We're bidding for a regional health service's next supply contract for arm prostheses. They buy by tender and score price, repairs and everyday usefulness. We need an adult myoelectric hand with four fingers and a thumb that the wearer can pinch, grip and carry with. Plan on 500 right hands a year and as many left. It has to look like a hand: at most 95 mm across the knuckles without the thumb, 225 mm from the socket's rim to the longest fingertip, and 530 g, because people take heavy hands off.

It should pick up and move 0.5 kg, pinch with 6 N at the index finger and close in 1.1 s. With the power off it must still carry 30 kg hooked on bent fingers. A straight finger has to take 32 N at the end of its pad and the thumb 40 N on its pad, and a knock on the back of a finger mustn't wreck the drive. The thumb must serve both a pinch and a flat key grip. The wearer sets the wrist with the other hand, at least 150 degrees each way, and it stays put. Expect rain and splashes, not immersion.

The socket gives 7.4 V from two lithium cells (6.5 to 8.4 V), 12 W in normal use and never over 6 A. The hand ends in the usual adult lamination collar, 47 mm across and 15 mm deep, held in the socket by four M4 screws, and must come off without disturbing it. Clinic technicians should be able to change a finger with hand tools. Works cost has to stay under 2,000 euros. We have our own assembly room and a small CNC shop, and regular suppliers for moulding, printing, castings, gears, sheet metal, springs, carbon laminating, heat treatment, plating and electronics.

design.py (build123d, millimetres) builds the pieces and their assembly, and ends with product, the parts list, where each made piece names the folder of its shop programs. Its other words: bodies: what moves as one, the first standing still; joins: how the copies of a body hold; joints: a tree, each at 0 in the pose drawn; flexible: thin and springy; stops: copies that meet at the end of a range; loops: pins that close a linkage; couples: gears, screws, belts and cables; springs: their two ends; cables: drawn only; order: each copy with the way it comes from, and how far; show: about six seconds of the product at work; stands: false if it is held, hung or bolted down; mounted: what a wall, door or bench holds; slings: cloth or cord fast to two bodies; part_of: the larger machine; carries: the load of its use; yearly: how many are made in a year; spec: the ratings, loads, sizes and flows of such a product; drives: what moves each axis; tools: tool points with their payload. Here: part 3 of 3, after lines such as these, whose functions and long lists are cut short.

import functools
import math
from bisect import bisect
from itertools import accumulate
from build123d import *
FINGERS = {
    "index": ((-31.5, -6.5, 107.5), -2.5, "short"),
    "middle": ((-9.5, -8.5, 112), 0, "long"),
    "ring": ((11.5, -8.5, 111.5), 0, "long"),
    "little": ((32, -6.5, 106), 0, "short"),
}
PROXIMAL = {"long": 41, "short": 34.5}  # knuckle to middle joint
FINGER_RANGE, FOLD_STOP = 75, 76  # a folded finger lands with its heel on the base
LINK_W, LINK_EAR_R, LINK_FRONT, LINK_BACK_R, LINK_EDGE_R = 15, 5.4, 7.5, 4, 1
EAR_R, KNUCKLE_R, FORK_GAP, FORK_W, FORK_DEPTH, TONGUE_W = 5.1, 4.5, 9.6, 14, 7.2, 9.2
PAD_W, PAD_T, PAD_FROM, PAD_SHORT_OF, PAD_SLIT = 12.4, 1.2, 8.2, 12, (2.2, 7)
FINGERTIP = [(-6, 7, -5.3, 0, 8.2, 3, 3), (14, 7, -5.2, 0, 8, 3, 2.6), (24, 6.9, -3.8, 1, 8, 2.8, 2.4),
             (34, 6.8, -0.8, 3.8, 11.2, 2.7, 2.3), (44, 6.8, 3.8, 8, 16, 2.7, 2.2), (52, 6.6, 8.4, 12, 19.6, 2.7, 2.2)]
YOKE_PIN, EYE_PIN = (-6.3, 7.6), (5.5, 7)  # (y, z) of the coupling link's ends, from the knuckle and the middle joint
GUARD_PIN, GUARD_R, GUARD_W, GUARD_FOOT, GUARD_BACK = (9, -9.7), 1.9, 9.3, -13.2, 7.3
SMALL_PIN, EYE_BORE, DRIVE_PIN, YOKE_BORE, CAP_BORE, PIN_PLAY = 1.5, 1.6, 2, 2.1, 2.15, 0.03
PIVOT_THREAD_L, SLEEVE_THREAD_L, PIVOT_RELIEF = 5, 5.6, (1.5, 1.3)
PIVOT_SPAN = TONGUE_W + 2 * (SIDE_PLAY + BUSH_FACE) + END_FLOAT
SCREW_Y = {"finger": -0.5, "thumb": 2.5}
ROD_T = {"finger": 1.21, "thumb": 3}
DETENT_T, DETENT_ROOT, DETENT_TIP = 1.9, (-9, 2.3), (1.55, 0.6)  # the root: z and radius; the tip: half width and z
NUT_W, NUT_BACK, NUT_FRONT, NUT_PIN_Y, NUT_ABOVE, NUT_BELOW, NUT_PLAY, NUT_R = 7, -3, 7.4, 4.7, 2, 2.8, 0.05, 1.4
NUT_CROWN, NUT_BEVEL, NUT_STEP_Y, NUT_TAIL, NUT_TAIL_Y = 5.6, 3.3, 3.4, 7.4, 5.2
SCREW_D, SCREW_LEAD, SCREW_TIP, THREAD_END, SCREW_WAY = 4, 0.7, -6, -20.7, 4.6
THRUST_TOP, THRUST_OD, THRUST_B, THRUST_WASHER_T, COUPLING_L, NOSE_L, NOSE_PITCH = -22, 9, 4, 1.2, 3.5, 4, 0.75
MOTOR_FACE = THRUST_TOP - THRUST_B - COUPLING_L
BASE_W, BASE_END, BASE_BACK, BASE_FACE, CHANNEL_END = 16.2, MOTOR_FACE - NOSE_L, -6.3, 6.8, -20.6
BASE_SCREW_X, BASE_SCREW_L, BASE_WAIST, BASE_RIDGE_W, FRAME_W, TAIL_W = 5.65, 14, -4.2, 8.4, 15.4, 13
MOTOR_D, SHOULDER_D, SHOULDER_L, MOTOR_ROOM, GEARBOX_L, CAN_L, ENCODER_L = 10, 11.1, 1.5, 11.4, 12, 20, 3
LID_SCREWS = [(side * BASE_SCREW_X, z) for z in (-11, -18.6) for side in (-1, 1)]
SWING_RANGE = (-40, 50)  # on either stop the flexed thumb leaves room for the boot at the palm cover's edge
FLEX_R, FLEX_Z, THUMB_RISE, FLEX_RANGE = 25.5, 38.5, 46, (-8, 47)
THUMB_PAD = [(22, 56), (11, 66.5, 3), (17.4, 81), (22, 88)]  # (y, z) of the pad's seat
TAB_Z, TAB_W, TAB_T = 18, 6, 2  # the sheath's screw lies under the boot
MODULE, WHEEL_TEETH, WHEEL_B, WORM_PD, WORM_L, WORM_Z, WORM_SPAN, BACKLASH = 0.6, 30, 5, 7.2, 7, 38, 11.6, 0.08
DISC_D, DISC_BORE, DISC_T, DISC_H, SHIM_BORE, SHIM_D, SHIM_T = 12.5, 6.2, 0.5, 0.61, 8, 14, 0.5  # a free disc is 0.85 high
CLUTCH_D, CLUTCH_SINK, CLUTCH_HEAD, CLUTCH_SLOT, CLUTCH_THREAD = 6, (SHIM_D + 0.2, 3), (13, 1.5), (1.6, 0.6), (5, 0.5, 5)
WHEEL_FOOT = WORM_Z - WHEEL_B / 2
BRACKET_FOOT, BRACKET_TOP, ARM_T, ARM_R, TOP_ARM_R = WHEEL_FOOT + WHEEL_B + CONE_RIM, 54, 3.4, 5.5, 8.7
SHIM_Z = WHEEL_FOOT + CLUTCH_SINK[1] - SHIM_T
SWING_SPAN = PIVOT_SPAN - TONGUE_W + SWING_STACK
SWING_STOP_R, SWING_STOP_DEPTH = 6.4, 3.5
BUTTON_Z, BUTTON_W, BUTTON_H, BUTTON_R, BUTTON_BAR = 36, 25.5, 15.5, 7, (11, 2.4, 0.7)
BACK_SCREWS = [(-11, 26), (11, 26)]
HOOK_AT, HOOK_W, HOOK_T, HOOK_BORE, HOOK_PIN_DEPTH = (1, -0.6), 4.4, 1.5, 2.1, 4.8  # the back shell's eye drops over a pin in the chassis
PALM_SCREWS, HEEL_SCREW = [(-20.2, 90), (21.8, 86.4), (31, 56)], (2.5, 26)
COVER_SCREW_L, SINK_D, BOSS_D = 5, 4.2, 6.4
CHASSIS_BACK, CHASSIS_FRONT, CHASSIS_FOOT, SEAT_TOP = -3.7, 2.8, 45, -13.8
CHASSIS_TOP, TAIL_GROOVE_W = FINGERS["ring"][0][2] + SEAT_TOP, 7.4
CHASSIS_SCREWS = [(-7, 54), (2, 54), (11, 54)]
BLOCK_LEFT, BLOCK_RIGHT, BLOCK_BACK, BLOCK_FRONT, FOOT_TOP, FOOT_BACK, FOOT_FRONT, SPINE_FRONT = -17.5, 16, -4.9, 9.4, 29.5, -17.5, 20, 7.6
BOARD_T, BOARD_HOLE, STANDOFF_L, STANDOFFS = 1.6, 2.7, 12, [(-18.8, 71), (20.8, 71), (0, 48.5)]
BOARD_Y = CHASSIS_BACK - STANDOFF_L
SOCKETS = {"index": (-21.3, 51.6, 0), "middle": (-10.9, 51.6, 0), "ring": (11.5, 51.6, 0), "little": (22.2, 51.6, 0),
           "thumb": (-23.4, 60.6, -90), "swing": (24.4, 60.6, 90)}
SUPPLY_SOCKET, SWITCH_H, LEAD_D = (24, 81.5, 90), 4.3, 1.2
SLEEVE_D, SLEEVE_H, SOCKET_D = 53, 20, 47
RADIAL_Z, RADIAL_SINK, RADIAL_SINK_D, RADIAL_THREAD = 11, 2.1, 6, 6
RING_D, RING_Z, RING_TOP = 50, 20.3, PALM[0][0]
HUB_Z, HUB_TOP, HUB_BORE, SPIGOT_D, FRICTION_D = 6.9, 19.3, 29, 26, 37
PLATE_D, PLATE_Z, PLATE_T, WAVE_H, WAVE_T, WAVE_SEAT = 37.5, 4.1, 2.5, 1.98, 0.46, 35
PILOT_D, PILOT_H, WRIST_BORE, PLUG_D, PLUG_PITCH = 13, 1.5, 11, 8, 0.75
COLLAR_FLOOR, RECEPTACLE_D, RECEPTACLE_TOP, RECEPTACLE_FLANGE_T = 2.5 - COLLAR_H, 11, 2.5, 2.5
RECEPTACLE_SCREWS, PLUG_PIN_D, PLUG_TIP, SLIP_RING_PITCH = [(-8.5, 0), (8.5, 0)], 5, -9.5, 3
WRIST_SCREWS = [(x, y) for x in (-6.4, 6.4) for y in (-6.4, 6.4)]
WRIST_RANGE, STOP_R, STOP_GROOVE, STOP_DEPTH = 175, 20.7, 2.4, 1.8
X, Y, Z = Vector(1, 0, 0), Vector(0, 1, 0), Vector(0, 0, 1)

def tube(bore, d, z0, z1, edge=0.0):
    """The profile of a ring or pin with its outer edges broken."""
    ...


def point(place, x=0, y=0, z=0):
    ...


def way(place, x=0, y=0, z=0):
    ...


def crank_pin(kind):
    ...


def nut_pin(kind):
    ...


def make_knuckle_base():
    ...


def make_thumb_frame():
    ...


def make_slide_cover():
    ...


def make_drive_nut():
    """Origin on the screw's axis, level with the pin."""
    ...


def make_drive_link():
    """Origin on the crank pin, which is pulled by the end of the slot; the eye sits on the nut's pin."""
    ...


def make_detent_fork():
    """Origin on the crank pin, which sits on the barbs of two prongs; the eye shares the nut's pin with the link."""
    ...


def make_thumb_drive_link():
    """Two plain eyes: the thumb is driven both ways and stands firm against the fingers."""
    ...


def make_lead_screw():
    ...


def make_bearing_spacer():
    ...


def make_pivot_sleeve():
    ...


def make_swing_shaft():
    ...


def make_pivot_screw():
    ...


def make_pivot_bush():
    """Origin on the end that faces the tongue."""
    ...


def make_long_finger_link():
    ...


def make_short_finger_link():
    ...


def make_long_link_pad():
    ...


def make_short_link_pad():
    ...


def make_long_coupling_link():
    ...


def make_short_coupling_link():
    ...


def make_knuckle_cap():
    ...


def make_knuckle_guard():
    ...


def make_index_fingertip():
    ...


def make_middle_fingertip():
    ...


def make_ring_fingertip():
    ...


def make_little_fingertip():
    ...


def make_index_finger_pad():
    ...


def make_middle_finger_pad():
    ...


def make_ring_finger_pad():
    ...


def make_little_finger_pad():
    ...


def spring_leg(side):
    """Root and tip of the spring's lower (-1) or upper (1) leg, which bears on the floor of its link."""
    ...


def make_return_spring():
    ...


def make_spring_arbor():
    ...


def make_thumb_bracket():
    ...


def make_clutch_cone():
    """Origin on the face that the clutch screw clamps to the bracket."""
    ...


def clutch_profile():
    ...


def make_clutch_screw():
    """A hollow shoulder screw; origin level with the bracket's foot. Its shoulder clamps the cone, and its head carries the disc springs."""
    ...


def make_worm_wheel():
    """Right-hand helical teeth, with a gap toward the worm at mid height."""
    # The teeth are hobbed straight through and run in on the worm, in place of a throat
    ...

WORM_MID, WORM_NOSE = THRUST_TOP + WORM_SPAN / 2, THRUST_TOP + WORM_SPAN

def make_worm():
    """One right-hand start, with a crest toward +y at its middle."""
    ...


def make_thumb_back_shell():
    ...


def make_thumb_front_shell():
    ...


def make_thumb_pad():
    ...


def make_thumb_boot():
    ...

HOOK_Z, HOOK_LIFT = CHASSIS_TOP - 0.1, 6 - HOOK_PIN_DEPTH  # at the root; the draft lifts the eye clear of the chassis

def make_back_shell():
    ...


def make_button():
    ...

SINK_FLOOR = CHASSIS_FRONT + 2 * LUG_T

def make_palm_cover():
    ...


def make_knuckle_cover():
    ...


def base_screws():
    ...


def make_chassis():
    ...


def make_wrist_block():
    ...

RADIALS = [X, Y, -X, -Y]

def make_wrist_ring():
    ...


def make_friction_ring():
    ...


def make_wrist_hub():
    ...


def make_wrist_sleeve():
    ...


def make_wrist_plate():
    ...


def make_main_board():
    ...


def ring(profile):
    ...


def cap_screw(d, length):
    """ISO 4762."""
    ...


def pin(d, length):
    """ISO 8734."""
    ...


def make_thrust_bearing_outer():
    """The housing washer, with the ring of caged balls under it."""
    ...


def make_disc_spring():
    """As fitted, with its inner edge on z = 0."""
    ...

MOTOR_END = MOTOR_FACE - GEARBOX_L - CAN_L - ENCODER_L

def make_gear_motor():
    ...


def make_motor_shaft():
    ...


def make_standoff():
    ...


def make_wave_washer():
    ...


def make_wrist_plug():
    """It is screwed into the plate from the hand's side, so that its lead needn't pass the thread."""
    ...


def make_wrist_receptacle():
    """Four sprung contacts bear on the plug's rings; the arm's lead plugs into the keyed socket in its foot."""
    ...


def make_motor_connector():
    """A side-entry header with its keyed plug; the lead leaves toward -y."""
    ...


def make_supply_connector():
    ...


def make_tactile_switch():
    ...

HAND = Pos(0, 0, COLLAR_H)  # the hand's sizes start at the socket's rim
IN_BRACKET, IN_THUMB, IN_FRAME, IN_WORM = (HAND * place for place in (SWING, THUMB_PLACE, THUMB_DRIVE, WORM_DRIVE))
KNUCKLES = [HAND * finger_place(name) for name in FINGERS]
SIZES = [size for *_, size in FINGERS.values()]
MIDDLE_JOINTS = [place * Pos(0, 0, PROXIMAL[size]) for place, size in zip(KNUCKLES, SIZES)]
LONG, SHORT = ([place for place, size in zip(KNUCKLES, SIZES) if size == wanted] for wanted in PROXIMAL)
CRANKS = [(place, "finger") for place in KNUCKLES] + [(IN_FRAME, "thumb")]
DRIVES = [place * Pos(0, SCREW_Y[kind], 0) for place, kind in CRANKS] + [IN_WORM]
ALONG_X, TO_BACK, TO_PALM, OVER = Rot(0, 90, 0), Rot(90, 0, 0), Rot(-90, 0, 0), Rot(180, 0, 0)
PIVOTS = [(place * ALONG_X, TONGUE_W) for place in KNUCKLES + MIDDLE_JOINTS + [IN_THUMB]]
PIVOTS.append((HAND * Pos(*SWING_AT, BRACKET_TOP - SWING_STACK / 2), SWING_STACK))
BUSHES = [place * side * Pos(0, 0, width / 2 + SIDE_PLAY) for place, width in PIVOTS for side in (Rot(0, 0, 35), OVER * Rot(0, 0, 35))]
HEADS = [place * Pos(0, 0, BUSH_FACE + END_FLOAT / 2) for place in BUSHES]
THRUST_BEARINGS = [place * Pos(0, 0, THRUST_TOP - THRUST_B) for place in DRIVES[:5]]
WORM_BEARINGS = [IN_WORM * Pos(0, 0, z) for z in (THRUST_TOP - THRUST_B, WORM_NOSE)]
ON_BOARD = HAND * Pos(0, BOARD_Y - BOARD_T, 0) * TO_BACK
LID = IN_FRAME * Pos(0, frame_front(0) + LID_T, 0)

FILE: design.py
def socket_place(x, z, turn):
    return ON_BOARD * Pos(x, z, 0) * Rot(0, 0, turn)


def link_place(place, kind):
    (y, z), (low_y, low_z) = crank_pin(kind), nut_pin(kind)
    return place * Pos(0, y, z) * Rot(math.degrees(math.atan2(low_y - y, z - low_z)), 0, 0)


def pin_place(place, at, length):
    return place * Pos(-length / 2, *at) * ALONG_X


if __name__ == "__main__":
    def copies(places, piece):
        return [place * piece for place in places]

    assembly = Compound(children=[
        HAND * make_wrist_sleeve(),  # Wrist sleeve-1
        HAND * make_wrist_receptacle(),  # Wrist receptacle-1
        *copies([HAND * Pos(x, y, COLLAR_FLOOR + RECEPTACLE_FLANGE_T) for x, y in RECEPTACLE_SCREWS], cap_screw(2, COVER_SCREW_L)),  # Receptacle screw
        HAND * make_wrist_hub(),  # Wrist hub-1
        HAND * make_friction_ring(),  # Friction ring-1
        *copies([HAND * Location(Plane(out * (SLEEVE_D / 2 - RADIAL_SINK) + Z * RADIAL_Z, z_dir=out)) for out in RADIALS], cap_screw(3, 6)),  # Sleeve screw
        HAND * make_wrist_ring(),  # Wrist ring-1
        HAND * Pos(0, STOP_R, RING_TOP - 4) * pin(DRIVE_PIN, 4),  # Stop pin-1
        *copies([HAND * Pos(0, 0, PLATE_Z + PLATE_T + k * WAVE_T) for k in range(2)], make_wave_washer()),  # Wave washer
        HAND * make_wrist_plate(),  # Wrist plate-1
        HAND * make_wrist_plug(),  # Wrist plug-1
        *copies([HAND * Pos(x, y, PLATE_Z) * OVER for x, y in WRIST_SCREWS], cap_screw(3, 25)),  # Wrist screw
        HAND * make_wrist_block(),  # Wrist block-1
        HAND * make_chassis(),  # Chassis-1
        *copies([HAND * Pos(x, SPINE_FRONT, z) * TO_PALM for x, z in CHASSIS_SCREWS], cap_screw(3, 10)),  # Chassis screw
        *copies(KNUCKLES, make_knuckle_base()),  # Knuckle base
        *copies([HAND * place * TO_BACK for place in base_screws()], cap_screw(2, BASE_SCREW_L)),  # Base screw
        *copies(KNUCKLES, make_knuckle_cap()),  # Knuckle cap
        *copies(KNUCKLES, make_knuckle_guard()),  # Knuckle guard
        *copies([pin_place(place, at, 14) for at in (YOKE_PIN, GUARD_PIN) for place in KNUCKLES], pin(DRIVE_PIN, 14)),  # Knuckle pin
        *copies(LONG, make_long_finger_link()),  # Long finger link
        *copies(SHORT, make_short_finger_link()),  # Short finger link
        *copies(LONG, make_long_link_pad()),  # Long link pad
        *copies(SHORT, make_short_link_pad()),  # Short link pad
        *copies(LONG, make_long_coupling_link()),  # Long coupling link
        *copies(SHORT, make_short_coupling_link()),  # Short coupling link
        MIDDLE_JOINTS[0] * make_index_fingertip(),  # Index fingertip-1
        MIDDLE_JOINTS[1] * make_middle_fingertip(),  # Middle fingertip-1
        MIDDLE_JOINTS[2] * make_ring_fingertip(),  # Ring fingertip-1
        MIDDLE_JOINTS[3] * make_little_fingertip(),  # Little fingertip-1
        MIDDLE_JOINTS[0] * make_index_finger_pad(),  # Index finger pad-1
        MIDDLE_JOINTS[1] * make_middle_finger_pad(),  # Middle finger pad-1
        MIDDLE_JOINTS[2] * make_ring_finger_pad(),  # Ring finger pad-1
        MIDDLE_JOINTS[3] * make_little_finger_pad(),  # Little finger pad-1
        *copies([pin_place(place, EYE_PIN, 8) for place in MIDDLE_JOINTS], ring(tube(0.8, SMALL_PIN, 0, 8, 0.15))),  # Eye pin
        *copies(MIDDLE_JOINTS, make_return_spring()),  # Return spring
        *copies([place * ALONG_X for place in MIDDLE_JOINTS], make_spring_arbor()),  # Spring arbor
        *copies(BUSHES, make_pivot_bush()),  # Pivot bush
        *copies(HEADS[:-2:2], make_pivot_sleeve()),  # Pivot sleeve
        HEADS[-2] * make_swing_shaft(),  # Swing shaft-1
        *copies(HEADS[1::2], make_pivot_screw()),  # Pivot screw
        *copies(DRIVES, make_gear_motor()),  # Gear motor
        *copies(DRIVES, make_motor_shaft()),  # Motor shaft
        *copies(DRIVES, make_bearing_spacer()),  # Bearing spacer
        *copies(THRUST_BEARINGS, make_thrust_bearing_outer()),  # Thrust bearing outer
        *copies(THRUST_BEARINGS, ring(tube(SCREW_D, THRUST_OD - 0.2, 0, THRUST_WASHER_T, 0.2))),  # Thrust bearing inner
        *copies(WORM_BEARINGS, ring(tube(5.9, THRUST_OD, 0, THRUST_B, 0.2))),  # Worm bearing outer
        *copies(WORM_BEARINGS, ring(tube(SCREW_D, 5.6, 0, THRUST_B))),  # Worm bearing inner
        *copies(DRIVES[:5], make_lead_screw()),  # Lead screw
        *copies([place * Pos(0, SCREW_Y[kind], nut_pin(kind)[1]) for place, kind in CRANKS], make_drive_nut()),  # Drive nut

        *copies([link_place(place, "finger") * Pos(-DETENT_T / 2, 0, 0) for place in KNUCKLES], make_drive_link()),  # Drive link
        *copies([link_place(place, "finger") * Pos(ROD_T["finger"] / 2, 0, 0) for place in KNUCKLES], make_detent_fork()),  # Detent fork
        link_place(IN_FRAME, "thumb") * make_thumb_drive_link(),  # Thumb drive link-1
        *copies([pin_place(place, nut_pin(kind), 6) for place, kind in CRANKS], pin(DRIVE_PIN, 6)),  # Nut pin
        *copies([pin_place(place, crank_pin(kind), 6) for place, kind in CRANKS], pin(DRIVE_PIN, 6)),  # Crank pin
        IN_WORM * make_worm(),  # Worm-1
        IN_BRACKET * Pos(0, 0, WHEEL_FOOT) * make_worm_wheel(),  # Worm wheel-1
        IN_BRACKET * Pos(0, 0, BRACKET_FOOT) * make_clutch_cone(),  # Clutch cone-1
        IN_BRACKET * Pos(0, 0, SHIM_Z) * ring(tube(SHIM_BORE, SHIM_D, 0, SHIM_T)),  # Clutch shim-1
        *copies([IN_BRACKET * Pos(0, 0, SHIM_Z - DISC_H) * side for side in (Pos(), OVER)], make_disc_spring()),  # Disc spring
        IN_BRACKET * Pos(0, 0, BRACKET_FOOT) * make_clutch_screw(),  # Clutch screw-1
        IN_BRACKET * Pos(0, SWING_STOP_R, BRACKET_TOP - SWING_STOP_DEPTH) * pin(DRIVE_PIN, 6),  # Swing stop pin-1
        IN_BRACKET * make_thumb_bracket(),  # Thumb bracket-1
        IN_FRAME * make_thumb_frame(),  # Thumb frame-1
        LID * TO_BACK * make_slide_cover(),  # Slide cover-1
        IN_THUMB * make_thumb_back_shell(),  # Thumb back shell-1
        IN_THUMB * make_thumb_front_shell(),  # Thumb front shell-1
        IN_THUMB * make_thumb_pad(),  # Thumb pad-1
        HAND * make_thumb_boot(),  # Thumb boot-1
        *copies([HAND * Pos(x, CHASSIS_BACK, z) * TO_BACK for x, z in STANDOFFS], make_standoff()),  # Standoff
        HAND * Pos(0, BOARD_Y, 0) * TO_BACK * make_main_board(),  # Main board-1
        *copies([ON_BOARD * Pos(x, z, 0) for x, z in STANDOFFS], cap_screw(2.5, 5)),  # Board screw
        *copies([socket_place(*at) for at in SOCKETS.values()], make_motor_connector()),  # Motor connector
        socket_place(*SUPPLY_SOCKET) * make_supply_connector(),  # Supply connector-1
        ON_BOARD * Pos(0, BUTTON_Z, 0) * make_tactile_switch(),  # Tactile switch-1
        HAND * make_back_shell(),  # Back shell-1
        HAND * make_button(),  # Button-1
        HAND * Pos(*HOOK_AT, CHASSIS_TOP - HOOK_PIN_DEPTH) * pin(DRIVE_PIN, 6),  # Shell pin-1
        HAND * make_knuckle_cover(),  # Knuckle cover-1
        HAND * make_palm_cover(),  # Palm cover-1
        *copies([*(HAND * Pos(x, FOOT_BACK - 2, z) * TO_BACK for x, z in BACK_SCREWS), *(HAND * Pos(x, SINK_FLOOR, z) * TO_PALM for x, z in PALM_SCREWS),
                 HAND * Pos(HEEL_SCREW[0], FOOT_FRONT + 2, HEEL_SCREW[1]) * TO_PALM, *(LID * Pos(x, 0, z) * TO_PALM for x, z in LID_SCREWS),
                 IN_THUMB * Pos(0, -EAR_R - TAB_T, TAB_Z) * TO_BACK], cap_screw(2, COVER_SCREW_L)),  # Cover screw
    ])


# ---- The product
def named(piece, *numbers):
    return [f"{piece}-{k}" for k in numbers]


def bushes(pivot):
    return named("Pivot bush", 2 * pivot - 1, 2 * pivot)


def axle(pivot):
    return ["Swing shaft-1" if pivot == len(PIVOTS) else f"Pivot sleeve-{pivot}", f"Pivot screw-{pivot}"]


def bearing_rings(k, part):
    return named(f"Worm bearing {part}", 1, 2) if k == len(DRIVES) else named(f"Thrust bearing {part}", k)


def stator(k):
    return [f"Gear motor-{k}", f"Bearing spacer-{k}", *bearing_rings(k, "outer")]


def spindle(k):
    return "Worm-1" if k == len(DRIVES) else f"Lead screw-{k}"


def rotor(k):
    return [spindle(k), f"Motor shaft-{k}", *bearing_rings(k, "inner")]


def put(what, start=None, travel=30):
    step = {"put": [what] if isinstance(what, str) else what}
    return step if start is None else {**step, "from": start, "travel": travel}


def hinge(name, on, moves, at, axis, span=None):
    return {"name": name, "type": "hinge", "on": on, "moves": moves, "at": at, "axis": axis, **({"range": span} if span else {})}


def pivot_steps(pivot):
    out, (sleeve, screw) = way(PIVOTS[pivot - 1][0], z=1), axle(pivot)
    return [*(put(bush, out * side, 6) for bush, side in zip(bushes(pivot), (1, -1))), put(sleeve, out, 28), put(screw, -out, 6)]


def drive_steps(k):
    down = way(DRIVES[k - 1], z=-1)
    steps = [put(spindle(k)), *(put(rings, down * side, 25) for *rings, side in zip(bearing_rings(k, "outer"), bearing_rings(k, "inner"), (1, -1) if k == len(DRIVES) else [-1]))]
    return [{"group": f"spindle {k}", "steps": steps}, put(f"@spindle {k}", down, 60), put(f"Bearing spacer-{k}", down, 40),
            put([f"Gear motor-{k}", f"Motor shaft-{k}"], down, 40)]


BODIES = {
    "socket": ["Wrist sleeve-1", "Wrist hub-1", "Friction ring-1", *named("Wave washer", 1, 2), *named("Sleeve screw", 1, 2, 3, 4),
               "Wrist receptacle-1", *named("Receptacle screw", 1, 2)],
    "palm": [*(f"{piece}-1" for piece in ("Wrist ring", "Stop pin", "Wrist plate", "Wrist plug", "Wrist block", "Chassis", "Main board", "Supply connector", "Tactile switch",
                                          "Back shell", "Button", "Shell pin", "Knuckle cover", "Palm cover", "Thumb boot")),
             *named("Wrist screw", 1, 2, 3, 4), *named("Chassis screw", 1, 2, 3), *named("Standoff", 1, 2, 3), *named("Board screw", 1, 2, 3),
             *named("Motor connector", *range(1, 7)), *named("Cover screw", *range(1, 7)), *stator(6), *bushes(10)],
    "worm": rotor(6),
    "thumb bracket": ["Thumb bracket-1", "Clutch cone-1", "Worm wheel-1", "Clutch shim-1", *named("Disc spring", 1, 2), "Clutch screw-1",
                      "Swing stop pin-1", "Crank pin-5", *axle(9), *axle(10)],
    "thumb": ["Thumb frame-1", "Slide cover-1", "Thumb back shell-1", "Thumb front shell-1", "Thumb pad-1", *named("Cover screw", *range(7, 12)), *stator(5), *bushes(9)],
}
JOINS = [["Friction ring-1", "Wrist hub-1", "press"], ["Stop pin-1", "Wrist ring-1", "press"], ["Button-1", "Back shell-1", "glue"],
         ["Swing stop pin-1", "Thumb bracket-1", "press"], ["Shell pin-1", "Chassis-1", "press"], ["Crank pin-5", "Thumb bracket-1", "press"],
         ["Thumb boot-1", "Palm cover-1", "glue"],  # contact adhesive in the boot's groove
         ["Thumb front shell-1", "Thumb back shell-1", "glue"],
         ["Thumb pad-1", "Thumb front shell-1", "overmould"],
         *([bush, seat, "press"] for pivot, seat in ((9, "Thumb frame-1"), (10, "Wrist block-1")) for bush in bushes(pivot)),
         *([inner, spindle(k), "press"] for k in range(1, 7) for inner in bearing_rings(k, "inner")),
         # The pivots' glue is a removable thread locker, which the motors' noses, the clutch screw and the machine screws get too
         *([*axle(pivot)[:2], "glue"] for pivot in range(1, len(PIVOTS) + 1)),
         *([part, "Main board-1", "solder"] for part in [*named("Motor connector", *range(1, 7)), "Supply connector-1", "Tactile switch-1"])]
JOINTS = [{**hinge("wrist", "socket", "palm", point(HAND, z=HUB_TOP - 4), Z, [-WRIST_RANGE, WRIST_RANGE]), "holds_by": ["Wave washer-1", "Wrist plate-1"]},
          hinge("thumb swing", "palm", "thumb bracket", PIVOTS[-1][0].position, -Z, SWING_RANGE),
          hinge("worm", "palm", "worm", point(IN_WORM, z=WORM_MID), X),
          hinge("thumb", "thumb bracket", "thumb", point(IN_THUMB), way(IN_THUMB, -1), FLEX_RANGE)]
COUPLES = [{"follows": "worm", "drive": "thumb swing", "ratio": WHEEL_TEETH, "between": ["Worm-1", "Worm wheel-1"]}]
STOPS = [{"joint": "wrist", "at": at, "between": ["Stop pin-1", "Wrist hub-1"]} for at in (-WRIST_RANGE, WRIST_RANGE)]
LOOPS, SPRINGS, MODULES = [], [], []

for k, (name, size, knuckle, middle) in enumerate(zip(FINGERS, SIZES, KNUCKLES, MIDDLE_JOINTS), 1):
    link, link_cover, coupler = (f"{size.title()} {piece}-{SIZES[:k].count(size)}" for piece in ("finger link", "link pad", "coupling link"))
    tip, tip_pad, base, side, up = f"{name.title()} fingertip-1", f"{name.title()} finger pad-1", f"Knuckle base-{k}", way(knuckle, 1), way(knuckle, z=1)
    pins, screws = named("Knuckle pin", k, k + 4), named("Base screw", *range(4 * k - 3, 4 * k + 1))
    BODIES["palm"] += [base, f"Knuckle cap-{k}", f"Knuckle guard-{k}", *pins, *screws, *stator(k), *bushes(k)]
    BODIES[f"{name} proximal"] = [link, link_cover, f"Crank pin-{k}", f"Return spring-{k}", *axle(k), *bushes(k + 4)]
    BODIES[f"{name} distal"] = [tip, tip_pad, f"Eye pin-{k}", f"Spring arbor-{k}", *axle(k + 4)]
    BODIES[f"{name} coupler"] = [coupler]
    JOINS += [[link_cover, link, "glue"], [tip_pad, tip, "overmould"], [f"Eye pin-{k}", tip, "press"],
              [f"Knuckle cap-{k}", base, "glue"], *([part, base, "press"] for part in pins + bushes(k)),
              *([part, link, "press"] for part in [f"Crank pin-{k}", *bushes(k + 4)])]
    JOINTS += [hinge(name, "palm", f"{name} proximal", point(knuckle), -side, [0, FINGER_RANGE]),
               hinge(f"{name} middle joint", f"{name} proximal", f"{name} distal", point(middle), -side),
               hinge(f"{name} yoke", "palm", f"{name} coupler", point(knuckle, 0, *YOKE_PIN), -side)]
    STOPS += [{"joint": name, "at": 0, "between": [link, base]}, {"joint": f"{name} middle joint", "at": 0, "between": [tip, link]}]
    LOOPS.append({"between": [f"{name} coupler", f"{name} distal"], "at": point(middle, 0, *EYE_PIN), "axis": side})
    SPRINGS.append({"copy": f"Return spring-{k}", "from": [f"{name} proximal", point(middle, *spring_leg(-1)[1])], "to": [f"{name} distal", point(middle, *spring_leg(1)[1])]})
    finger = [put(link), {"put": [coupler], "path": [way(knuckle, 0, *move) for move in ((-7.4, -26), (-0.4, -10), (-15, 0))]},
              {"group": f"{name} tip", "steps": [put(tip), put(tip_pad, Y, 20), {"group": f"{name} spring", "steps": [put(f"Spring arbor-{k}"), put(f"Return spring-{k}", side, 10)]},
                                                 put(f"@{name} spring", Y, 20)]},
              put(f"@{name} tip", up, 20), *pivot_steps(k + 4), put(f"Eye pin-{k}", side, 15), put(link_cover, Y, 10),
              put(f"Drive link-{k}", Y, 10), put(f"Detent fork-{k}", Y, 10), put(f"Crank pin-{k}", side, 12), put(f"Drive nut-{k}", -Y, 12), put(f"Nut pin-{k}", side, 12)]
    MODULES += [{"group": f"{name} module", "steps": [
        put(base), put(f"Knuckle cap-{k}", -Y, 10), {"group": f"{name} finger", "steps": finger}, put(f"@{name} finger", Y), *pivot_steps(k), put(pins[0], side, 16),
        *drive_steps(k), put(f"Knuckle guard-{k}", Y, 10), put(pins[1], side, 16)]}, put(f"@{name} module", -Y, 50), put(screws, -Y, 20)]

for k, (name, (place, kind)) in enumerate(zip([*FINGERS, "thumb"], CRANKS), 1):
    housing, lever, links = ("palm", f"{name} proximal", [f"Drive link-{k}", f"Detent fork-{k}"]) if kind == "finger" else ("thumb", "thumb bracket", ["Thumb drive link-1"])
    BODIES |= {f"{name} screw": rotor(k), f"{name} nut": [f"Drive nut-{k}", f"Nut pin-{k}"], f"{name} drive link": links}
    JOINS.append([f"Nut pin-{k}", f"Drive nut-{k}", "press"])
    JOINTS += [hinge(f"{name} crank", lever, f"{name} drive link", point(place, 0, *crank_pin(kind)), way(place, 1)),
               {"name": f"{name} nut", "type": "slide", "on": housing, "moves": f"{name} nut", "at": point(DRIVES[k - 1], z=nut_pin(kind)[1]), "axis": way(place, z=1)},
               hinge(f"{name} screw", housing, f"{name} screw", point(DRIVES[k - 1], z=THRUST_TOP - THRUST_B / 2), way(place, z=1))]
    LOOPS.append({"between": [f"{name} drive link", f"{name} nut"], "at": point(place, 0, *nut_pin(kind)), "axis": way(place, 1)})
    COUPLES.append({"follows": f"{name} screw", "drive": f"{name} nut", "ratio": -360 / SCREW_LEAD, "between": [f"Lead screw-{k}", f"Drive nut-{k}"]})

OUT, THUMB_SIDE, THUMB_FRONT, THUMB_UP = way(IN_BRACKET, y=1), way(IN_THUMB, 1), way(IN_THUMB, y=1), way(IN_THUMB, z=1)
ORDER = [
    put("Wrist block-1"), *drive_steps(6),
    {"group": "bracket", "steps": [put("Thumb bracket-1"), *(put(part, -Z, 15) for part in ("Clutch cone-1", "Worm wheel-1", "Clutch shim-1", *named("Disc spring", 1, 2), "Clutch screw-1")),
                                   put("Thumb drive link-1", THUMB_UP, 15), put("Crank pin-5", -THUMB_SIDE, 12), put("Drive nut-5", THUMB_UP, 15), put("Nut pin-5", -THUMB_SIDE, 12)]},
    put("@bracket", Y), *pivot_steps(10), put("Swing stop pin-1", Z, 10), put("Chassis-1", -Y), put(named("Chassis screw", 1, 2, 3), Y), put("Shell pin-1", Z, 10), *MODULES,
    put("Thumb frame-1", -THUMB_FRONT), *pivot_steps(9), put("Slide cover-1", THUMB_FRONT, 6), put(named("Cover screw", 7, 8, 9, 10), THUMB_FRONT, 6), *drive_steps(5),
    {"group": "sheath", "steps": [put("Thumb front shell-1"), put("Thumb pad-1", THUMB_FRONT, 15), put("Thumb back shell-1", -THUMB_FRONT, 20)]},
    put("@sheath", THUMB_UP, 60), put("Cover screw-11", -THUMB_FRONT, 8),
    put(named("Standoff", 1, 2, 3), -Y),
    {"group": "board", "steps": [put("Main board-1"), put([*named("Motor connector", *range(1, 7)), "Supply connector-1", "Tactile switch-1"], -Y, 10)]},
    put("@board", -Y), put(named("Board screw", 1, 2, 3), -Y),
    {"group": "wrist", "steps": [put("Wrist ring-1"), put("Stop pin-1", -Z, 10), {"group": "hub", "steps": [put("Wrist hub-1"), put("Friction ring-1", Z, 15)]},
                                 put("@hub", -Z), put("Wave washer-2", -Z, 10), put("Wave washer-1", -Z, 10),
                                 {"group": "plate", "steps": [put("Wrist plate-1"), put("Wrist plug-1", Z, 25)]}, put("@plate", -Z, 10)]},
    put("@wrist", -Z), put(named("Wrist screw", 1, 2, 3, 4), -Z),
    # The boot is bonded to the palm cover on the bench, and both go over the thumb. All seven leads are plugged in before the back shell goes on.
    put("Knuckle cover-1", Y), {"group": "front", "steps": [put("Palm cover-1"), put("Thumb boot-1", OUT)]},
    {"put": ["@front"], "path": [Y * 10, *(way(IN_THUMB, *move) for move in ((11, -17, 19), (0, 0, 30), (0, 2.5, 24), (0, 0, 32)))]},
    put(named("Cover screw", 3, 4, 5, 6), Y),
    {"group": "back", "steps": [put("Back shell-1"), put("Button-1", Y)]}, {"put": ["@back"], "path": [Z * HOOK_LIFT, -Y * 30]}, put(named("Cover screw", 1, 2), -Y),
    {"group": "sleeve", "steps": [put("Wrist sleeve-1"), put("Wrist receptacle-1", Z, 40), put(named("Receptacle screw", 1, 2), Z, 40)]},
    put("@sleeve", -Z, 35), *(put(f"Sleeve screw-{k}", out, 12) for k, out in enumerate(RADIALS, 1)),
]


def lead(start, *ways, socket):
    place = socket_place(*socket)
    return {"d": LEAD_D, "finish": "black rubber", "through": [start, *ways, ["palm", point(place, 0, -4.6, 1.4), way(place, y=1)]]}


def motor_end(k, body="palm"):
    return [body, point(DRIVES[k - 1], z=MOTOR_END), way(DRIVES[k - 1], z=-1)]


def thread(male, d, pitch, z0, z1):
    return {"male": male, "d": d, "pitch": pitch, "from": [0, 0, z0], "to": [0, 0, z1]}


THREADS = {"Pivot screw": thread(True, 2, 0.4, -PIVOT_RELIEF[1], -PIVOT_THREAD_L), "Lead screw": thread(True, SCREW_D, SCREW_LEAD, THREAD_END, SCREW_TIP),
           "Drive nut": thread(False, SCREW_D, SCREW_LEAD, -NUT_BELOW, NUT_CROWN),
           "Clutch screw": thread(True, *CLUTCH_THREAD[:2], clutch_profile()[3][1], CLUTCH_THREAD[2]),
           "Thumb bracket": thread(False, *CLUTCH_THREAD[:2], BRACKET_FOOT, BRACKET_FOOT + CLUTCH_THREAD[2] + 1),
           **{name: thread(False, 2, 0.4, -span, SLEEVE_THREAD_L - span) for name, span in (("Pivot sleeve", PIVOT_SPAN), ("Swing shaft", SWING_SPAN))}}


def made(material, finish, *names):
    return {name: {"folder": name.lower().replace(" ", "_"), "material": material, "finish": finish, **({"threads": [THREADS[name]]} if name in THREADS else {})}
            for name in names}


GRIP_POINT, PAD_END = (point(MIDDLE_JOINTS[1], 0, FINGERTIP[k][4], FINGERTIP[k][0]) for k in (2, 4))
BRONZE_GREY, BLUE_GREY = "#755e40", "#6f7c92"
MOTOR = "coreless gear motor 10 mm, 7.4 V, 6 ohm, 4.1 mN m at 0.9 A, planetary gearbox 21:1, 720 rpm, magnetic encoder, suppression capacitor"
THRUST_BEARING = "grooved thrust ball bearing F4-9M 4 x 9 x 4, static rating 800 N"

product = {
    "name": "Bionic prosthetic hand",
    "yearly": 500,  # right hands; as many left hands are made
    "pieces": {
        **made("aluminium 7075-T6", f"{BLUE_GREY} anodised aluminium", "Knuckle base", "Long finger link", "Short finger link", "Thumb frame", "Thumb bracket"),
        **made("aluminium 6061-T6", "anodised aluminium", "Chassis", "Wrist block", "Wrist hub"),
        **made("aluminium 7075-T6", "anodised aluminium", "Wrist ring"),
        **made("aluminium 7075-T6", "#4a4a48 anodised aluminium", "Wrist plate"),
        **made("aluminium 6061-T6", "#2f2822 anodised aluminium", "Wrist sleeve"),
        **made("stainless steel 303", "stainless steel", "Pivot screw", "Lead screw", "Worm", "Clutch screw", "Clutch cone"),
        **made("stainless steel 420", "stainless steel", "Pivot sleeve", "Swing shaft", "Long coupling link", "Short coupling link", "Drive link", "Detent fork"),
        **made("stainless steel 304", "stainless steel", "Slide cover"),
        **made("spring steel", "zinc steel", "Return spring"),
        **made("phosphor bronze", "bronze", "Drive nut", "Thumb drive link", "Worm wheel", "Bearing spacer"),
        **made("phosphor bronze", "nickel", "Pivot bush"),
        **made("acetal (POM)", "grey plastic", "Knuckle guard", "Friction ring", "Spring arbor"),
        **made("PC-ABS", f"{BRONZE_GREY} paint", "Back shell", "Palm cover", "Knuckle cover", "Thumb back shell", "Thumb front shell"),
        **made("PC-ABS", "#b9a585 paint", "Knuckle cap"),
        **made("PA6-GF30", f"{BRONZE_GREY} plastic", *(f"{name.title()} fingertip" for name in FINGERS)),
        **made("silicone", f"{BRONZE_GREY} rubber", *(f"{name.title()} finger pad" for name in FINGERS), "Thumb pad"),
        **made("rubber CR", f"{BRONZE_GREY} rubber", "Thumb boot"),
        **made("rubber NBR", f"{BRONZE_GREY} rubber", "Long link pad", "Short link pad", "Button"),
        "Gear motor": {"bought": MOTOR, "material": "steel", "finish": "bright steel", "grams": 15, "threads": [thread(True, MOTOR_D, NOSE_PITCH, BASE_END, MOTOR_FACE)]},
        "Motor shaft": {"bought": MOTOR, "material": "steel", "finish": "bright steel", "grams": 0.4},
        "Thrust bearing outer": {"bought": THRUST_BEARING, "material": "steel", "finish": "bright steel", "grams": 0.7},
        "Thrust bearing inner": {"bought": THRUST_BEARING, "material": "steel", "finish": "bright steel", "grams": 0.4},
        "Disc spring": {"bought": "disc spring DIN 2093 B, 12.5 x 6.2 x 0.5, 293 N", "material": "spring steel 51CrV4", "finish": "blackened steel", "grams": 0.36},
        "Clutch shim": {"bought": "shim ring 8 x 14 x 0.5, steel, DIN 988", "material": "steel strip, cold rolled", "finish": "bright steel", "grams": 0.41},
        **{name: {"bought": size, "finish": "blackened steel" if name == "Cover screw" else "stainless steel"} for size, names in {
            "BEARING 684": ["Worm bearing outer", "Worm bearing inner"],
            "ISO4762 M3x6": ["Sleeve screw"], "ISO4762 M3x10": ["Chassis screw"], "ISO4762 M3x25": ["Wrist screw"], "ISO4762 M2.5x5": ["Board screw"],
            f"ISO4762 M2x{BASE_SCREW_L}": ["Base screw"], f"ISO4762 M2x{COVER_SCREW_L}": ["Cover screw", "Receptacle screw"]}.items() for name in names},
        **{name: {"bought": f"hardened dowel pin ISO 8734 2 m6 x {length}, stainless C1", "material": "stainless steel 420", "finish": "stainless steel", "grams": 0.025 * length}
           for name, length in {"Knuckle pin": 14, "Nut pin": 6, "Crank pin": 6, "Swing stop pin": 6, "Shell pin": 6, "Stop pin": 4}.items()},
        "Eye pin": {"bought": "coiled spring pin ISO 8750 1.5 x 8, stainless", "material": "stainless steel", "finish": "stainless steel", "grams": 0.08},
        "Wave washer": {"bought": "wave spring washer for a 35 mm bore, 34.4 x 27.6 x 0.46, 98 N at 1.98 mm, 4.57 free", "material": "spring steel", "finish": "bright steel",
                        "grams": 1.2, "flexible": True},
        "Standoff": {"bought": "male-female hexagon standoff M2.5 x 12 + 6, 5 across flats, brass", "material": "brass", "finish": "brass", "grams": 2.24,
                     "threads": [thread(True, 2.5, 0.45, -0.675, -6), thread(False, 2.5, 0.45, STANDOFF_L, STANDOFF_L - 5)]},
        "Wrist plug": {"bought": "coaxial wrist connector, 4 slip rings, 8.4 V 6 A", "material": "brass", "finish": "brass", "grams": 3, "threads": [thread(True, PLUG_D, PLUG_PITCH, PLATE_Z, PLATE_Z + PLATE_T)]},
        "Wrist receptacle": {"bought": "flanged receptacle for the coaxial wrist connector, 4 sprung contacts, 8.4 V 6 A", "material": "PA6", "finish": "black plastic", "grams": 3},
        "Motor connector": {"bought": "JST SH connector, 6 ways, 1 A, side-entry header with keyed plug", "material": "PA6", "finish": "white plastic", "grams": 0.2},
        "Supply connector": {"bought": "Molex Pico-Lock 1.5 connector, 6 ways, 3 A each, header with keyed plug", "material": "PA6", "finish": "black plastic", "grams": 0.3},
        "Tactile switch": {"bought": "PTS645 tactile switch, 4.3 high, gull wing, 12 V 50 mA", "material": "PA6", "finish": "black plastic", "grams": 0.28},
        **made("FR4", "green plastic", "Main board"),
    },
    "bodies": BODIES,
    "joins": JOINS,
    "joints": JOINTS,
    "loops": LOOPS,
    "couples": COUPLES,
    "springs": SPRINGS,
    # The boot is a bellows of chloroprene, which bears the grease: its groove is bonded round the palm cover's edge, and its cuff's bead is stretched into the thumb's groove.
    "slings": [["Thumb boot-1", "palm", "thumb"]],
    "stops": STOPS,
    # At the bridges' limit of 0.89 A the gearbox gives 68 mN m. Threads, guides, pins and teeth run in MoS2 grease; with a friction of 0.15 the thread
    # gives 160 N, and guides and pins leave 132 N of it, on cranks of 6.5 and 8.5 mm. The index pinches with 7.5 N, and closes in 0.95 s.
    # Screws and worm lock themselves, so a grip is set at the peak and held without current. An open finger rests on its stops. Off them, its thrust bearing
    # reaches its 800 N under 23 N at the pad's end when nearly straight, and under 32 N or more from 13 degrees on.
    # The figures hold at mid stroke; a finger has 84% of its torque when straight and 66% when closed
    "drives": [{"joint": joint, "by": [f"Gear motor-{k}", f"Motor shaft-{k}"], "rated": rated, "peak": peak, "speed": speed}
               for k, (joint, rated, peak, speed) in enumerate([*((name, 0.33, 0.85, 80) for name in FINGERS), ("thumb", 0.43, 1.1, 58), ("thumb swing", 0.25, 0.65, 144)], 1)],
    "tools": [{"on": "Middle finger pad-1", "at": GRIP_POINT, "payload_kg": 0.5}],
    # VM, 7.4 V (6.5 to 8.4) and 5.4 A with all motors at their limit: the socket's battery and switch, which is the stop; wrist receptacle and plug, supply lead, J7, 6 A fuse F1.
    # +3V3, 100 mA, from regulator U5: controller U1, radio U6 and the six encoders.
    # Motors and encoders, one flat six-core lead each: index J1 and middle J2 on bridge U2; ring J3 and little J4 on U3; thumb J5 and swing J6 on U4.
    # Each bridge chops at 0.89 A, and a 0.35 A resettable fuse in each motor's line opens if a stall is not switched off.
    # The thumb's lead hangs in a loop beside the wrist block, which gives the 9 mm that swing and flexion draw.
    # The button presses SW1 on the board. The serial line from the socket's electrodes runs in the supply lead.
    "cables": [
        *(lead(motor_end(k), ["palm", point(HAND, (point(DRIVES[k - 1], z=MOTOR_END).X + SOCKETS[name][0]) / 2, -13.4, FINGERS[name][0][2] + MOTOR_END - 5),
                              [SOCKETS[name][0] - FINGERS[name][0][0], -11, 0]], socket=SOCKETS[name]) for k, name in enumerate(FINGERS, 1)),
        lead(motor_end(5, "thumb"), ["thumb", point(IN_THUMB, 3.5, 4.4, 68.6), way(IN_THUMB, 1, 0.5)], ["thumb", point(IN_THUMB, 7, 6.2, 64.4), -THUMB_UP],
             ["thumb", point(IN_THUMB, 7.3, 3, 34), -THUMB_UP], ["thumb", point(IN_THUMB, 8.6, 3, 18), -THUMB_UP],
             ["thumb bracket", point(IN_BRACKET, -9, 20, 48), -OUT], ["palm", point(HAND, -31.5, 12, 50), [-0.3, -1, -0.2]], ["palm", point(HAND, -35, 4, 42), [-0.2, -1, -0.8]],
             ["palm", point(HAND, -36.5, -4, 45), [0, -0.5, 1]], ["palm", point(HAND, -37, -7, 55), [0, -0.6, 1]], ["palm", point(HAND, -35, -14, 60), [0.5, -1, 0.2]], socket=SOCKETS["thumb"]),
        lead(motor_end(6), ["palm", point(HAND, 32, 2, 41), [1, -0.6, 0.8]], ["palm", point(HAND, 37.2, -1, 51), [0.2, -0.2, 1]], ["palm", point(HAND, 38.4, -7, 57), [0, -1, 0.6]],
             ["palm", point(HAND, 35.6, -14.5, 60), [-0.6, -1, 0.2]], socket=SOCKETS["swing"]),
        lead(["palm", point(HAND, 0, 0, PLATE_Z + 6), Z], ["palm", point(HAND, 0, 0, 24), Z], ["palm", point(HAND, 1, -8, 34), Z], ["palm", point(HAND, 4.6, -9, 48), Z],
             ["palm", point(HAND, 4.6, -12, 58.5), [0, -0.5, 1]], ["palm", point(HAND, 12, -14.8, 66), X], ["palm", point(HAND, 28, -14.8, 66), X],
             ["palm", point(HAND, 36, -16, 75), Z], socket=SUPPLY_SOCKET),
    ],
    "order": ORDER,
    "show": [{"move": {"index": 32, "thumb swing": 18, "thumb": 14}, "seconds": 1},
             {"move": {"index": 0, "thumb swing": -20, "thumb": 0}, "seconds": 1},
             {"move": {**dict.fromkeys(FINGERS, 70), "wrist": 100}, "seconds": 1.2},
             {"move": {"thumb swing": 20, "thumb": 18}, "seconds": 0.7},
             {"move": {"thumb swing": 0, "thumb": 0}, "seconds": 0.5},
             {"move": {"index": 0, "middle": 0}, "seconds": 0.8},
             {"move": {"ring": 0, "little": 0, "wrist": 0}, "seconds": 1}],
    # The 30 kg of a hook grip hang on bent fingers. This is their pull along the hand; their moment on a drive is the 75 N across the ring finger's link.
    "carries": [{"on": ["Long finger link-1", "Long finger link-2", "Short finger link-1", "Short finger link-2"], "newtons": 300, "way": [0, 0, 1]}],
    "stands": False,
    "mounted": ["Wrist sleeve-1"],
    "part_of": "forearm prosthesis",
    "spec": {"grams": 530, "volts": 7.4, "watts": 12,
             "loads": [{"on": "Thumb front shell-1", "newtons": 40, "way": -THUMB_FRONT, "at": point(IN_THUMB, 0, *THUMB_PAD[1][:2])},
                       {"on": "Middle fingertip-1", "newtons": 32, "way": -Y, "at": PAD_END},
                       {"on": "Long finger link-2", "newtons": 75, "way": -Y, "at": point(KNUCKLES[2], 0, LINK_FRONT, PROXIMAL["long"] - PAD_SHORT_OF)}]},
}
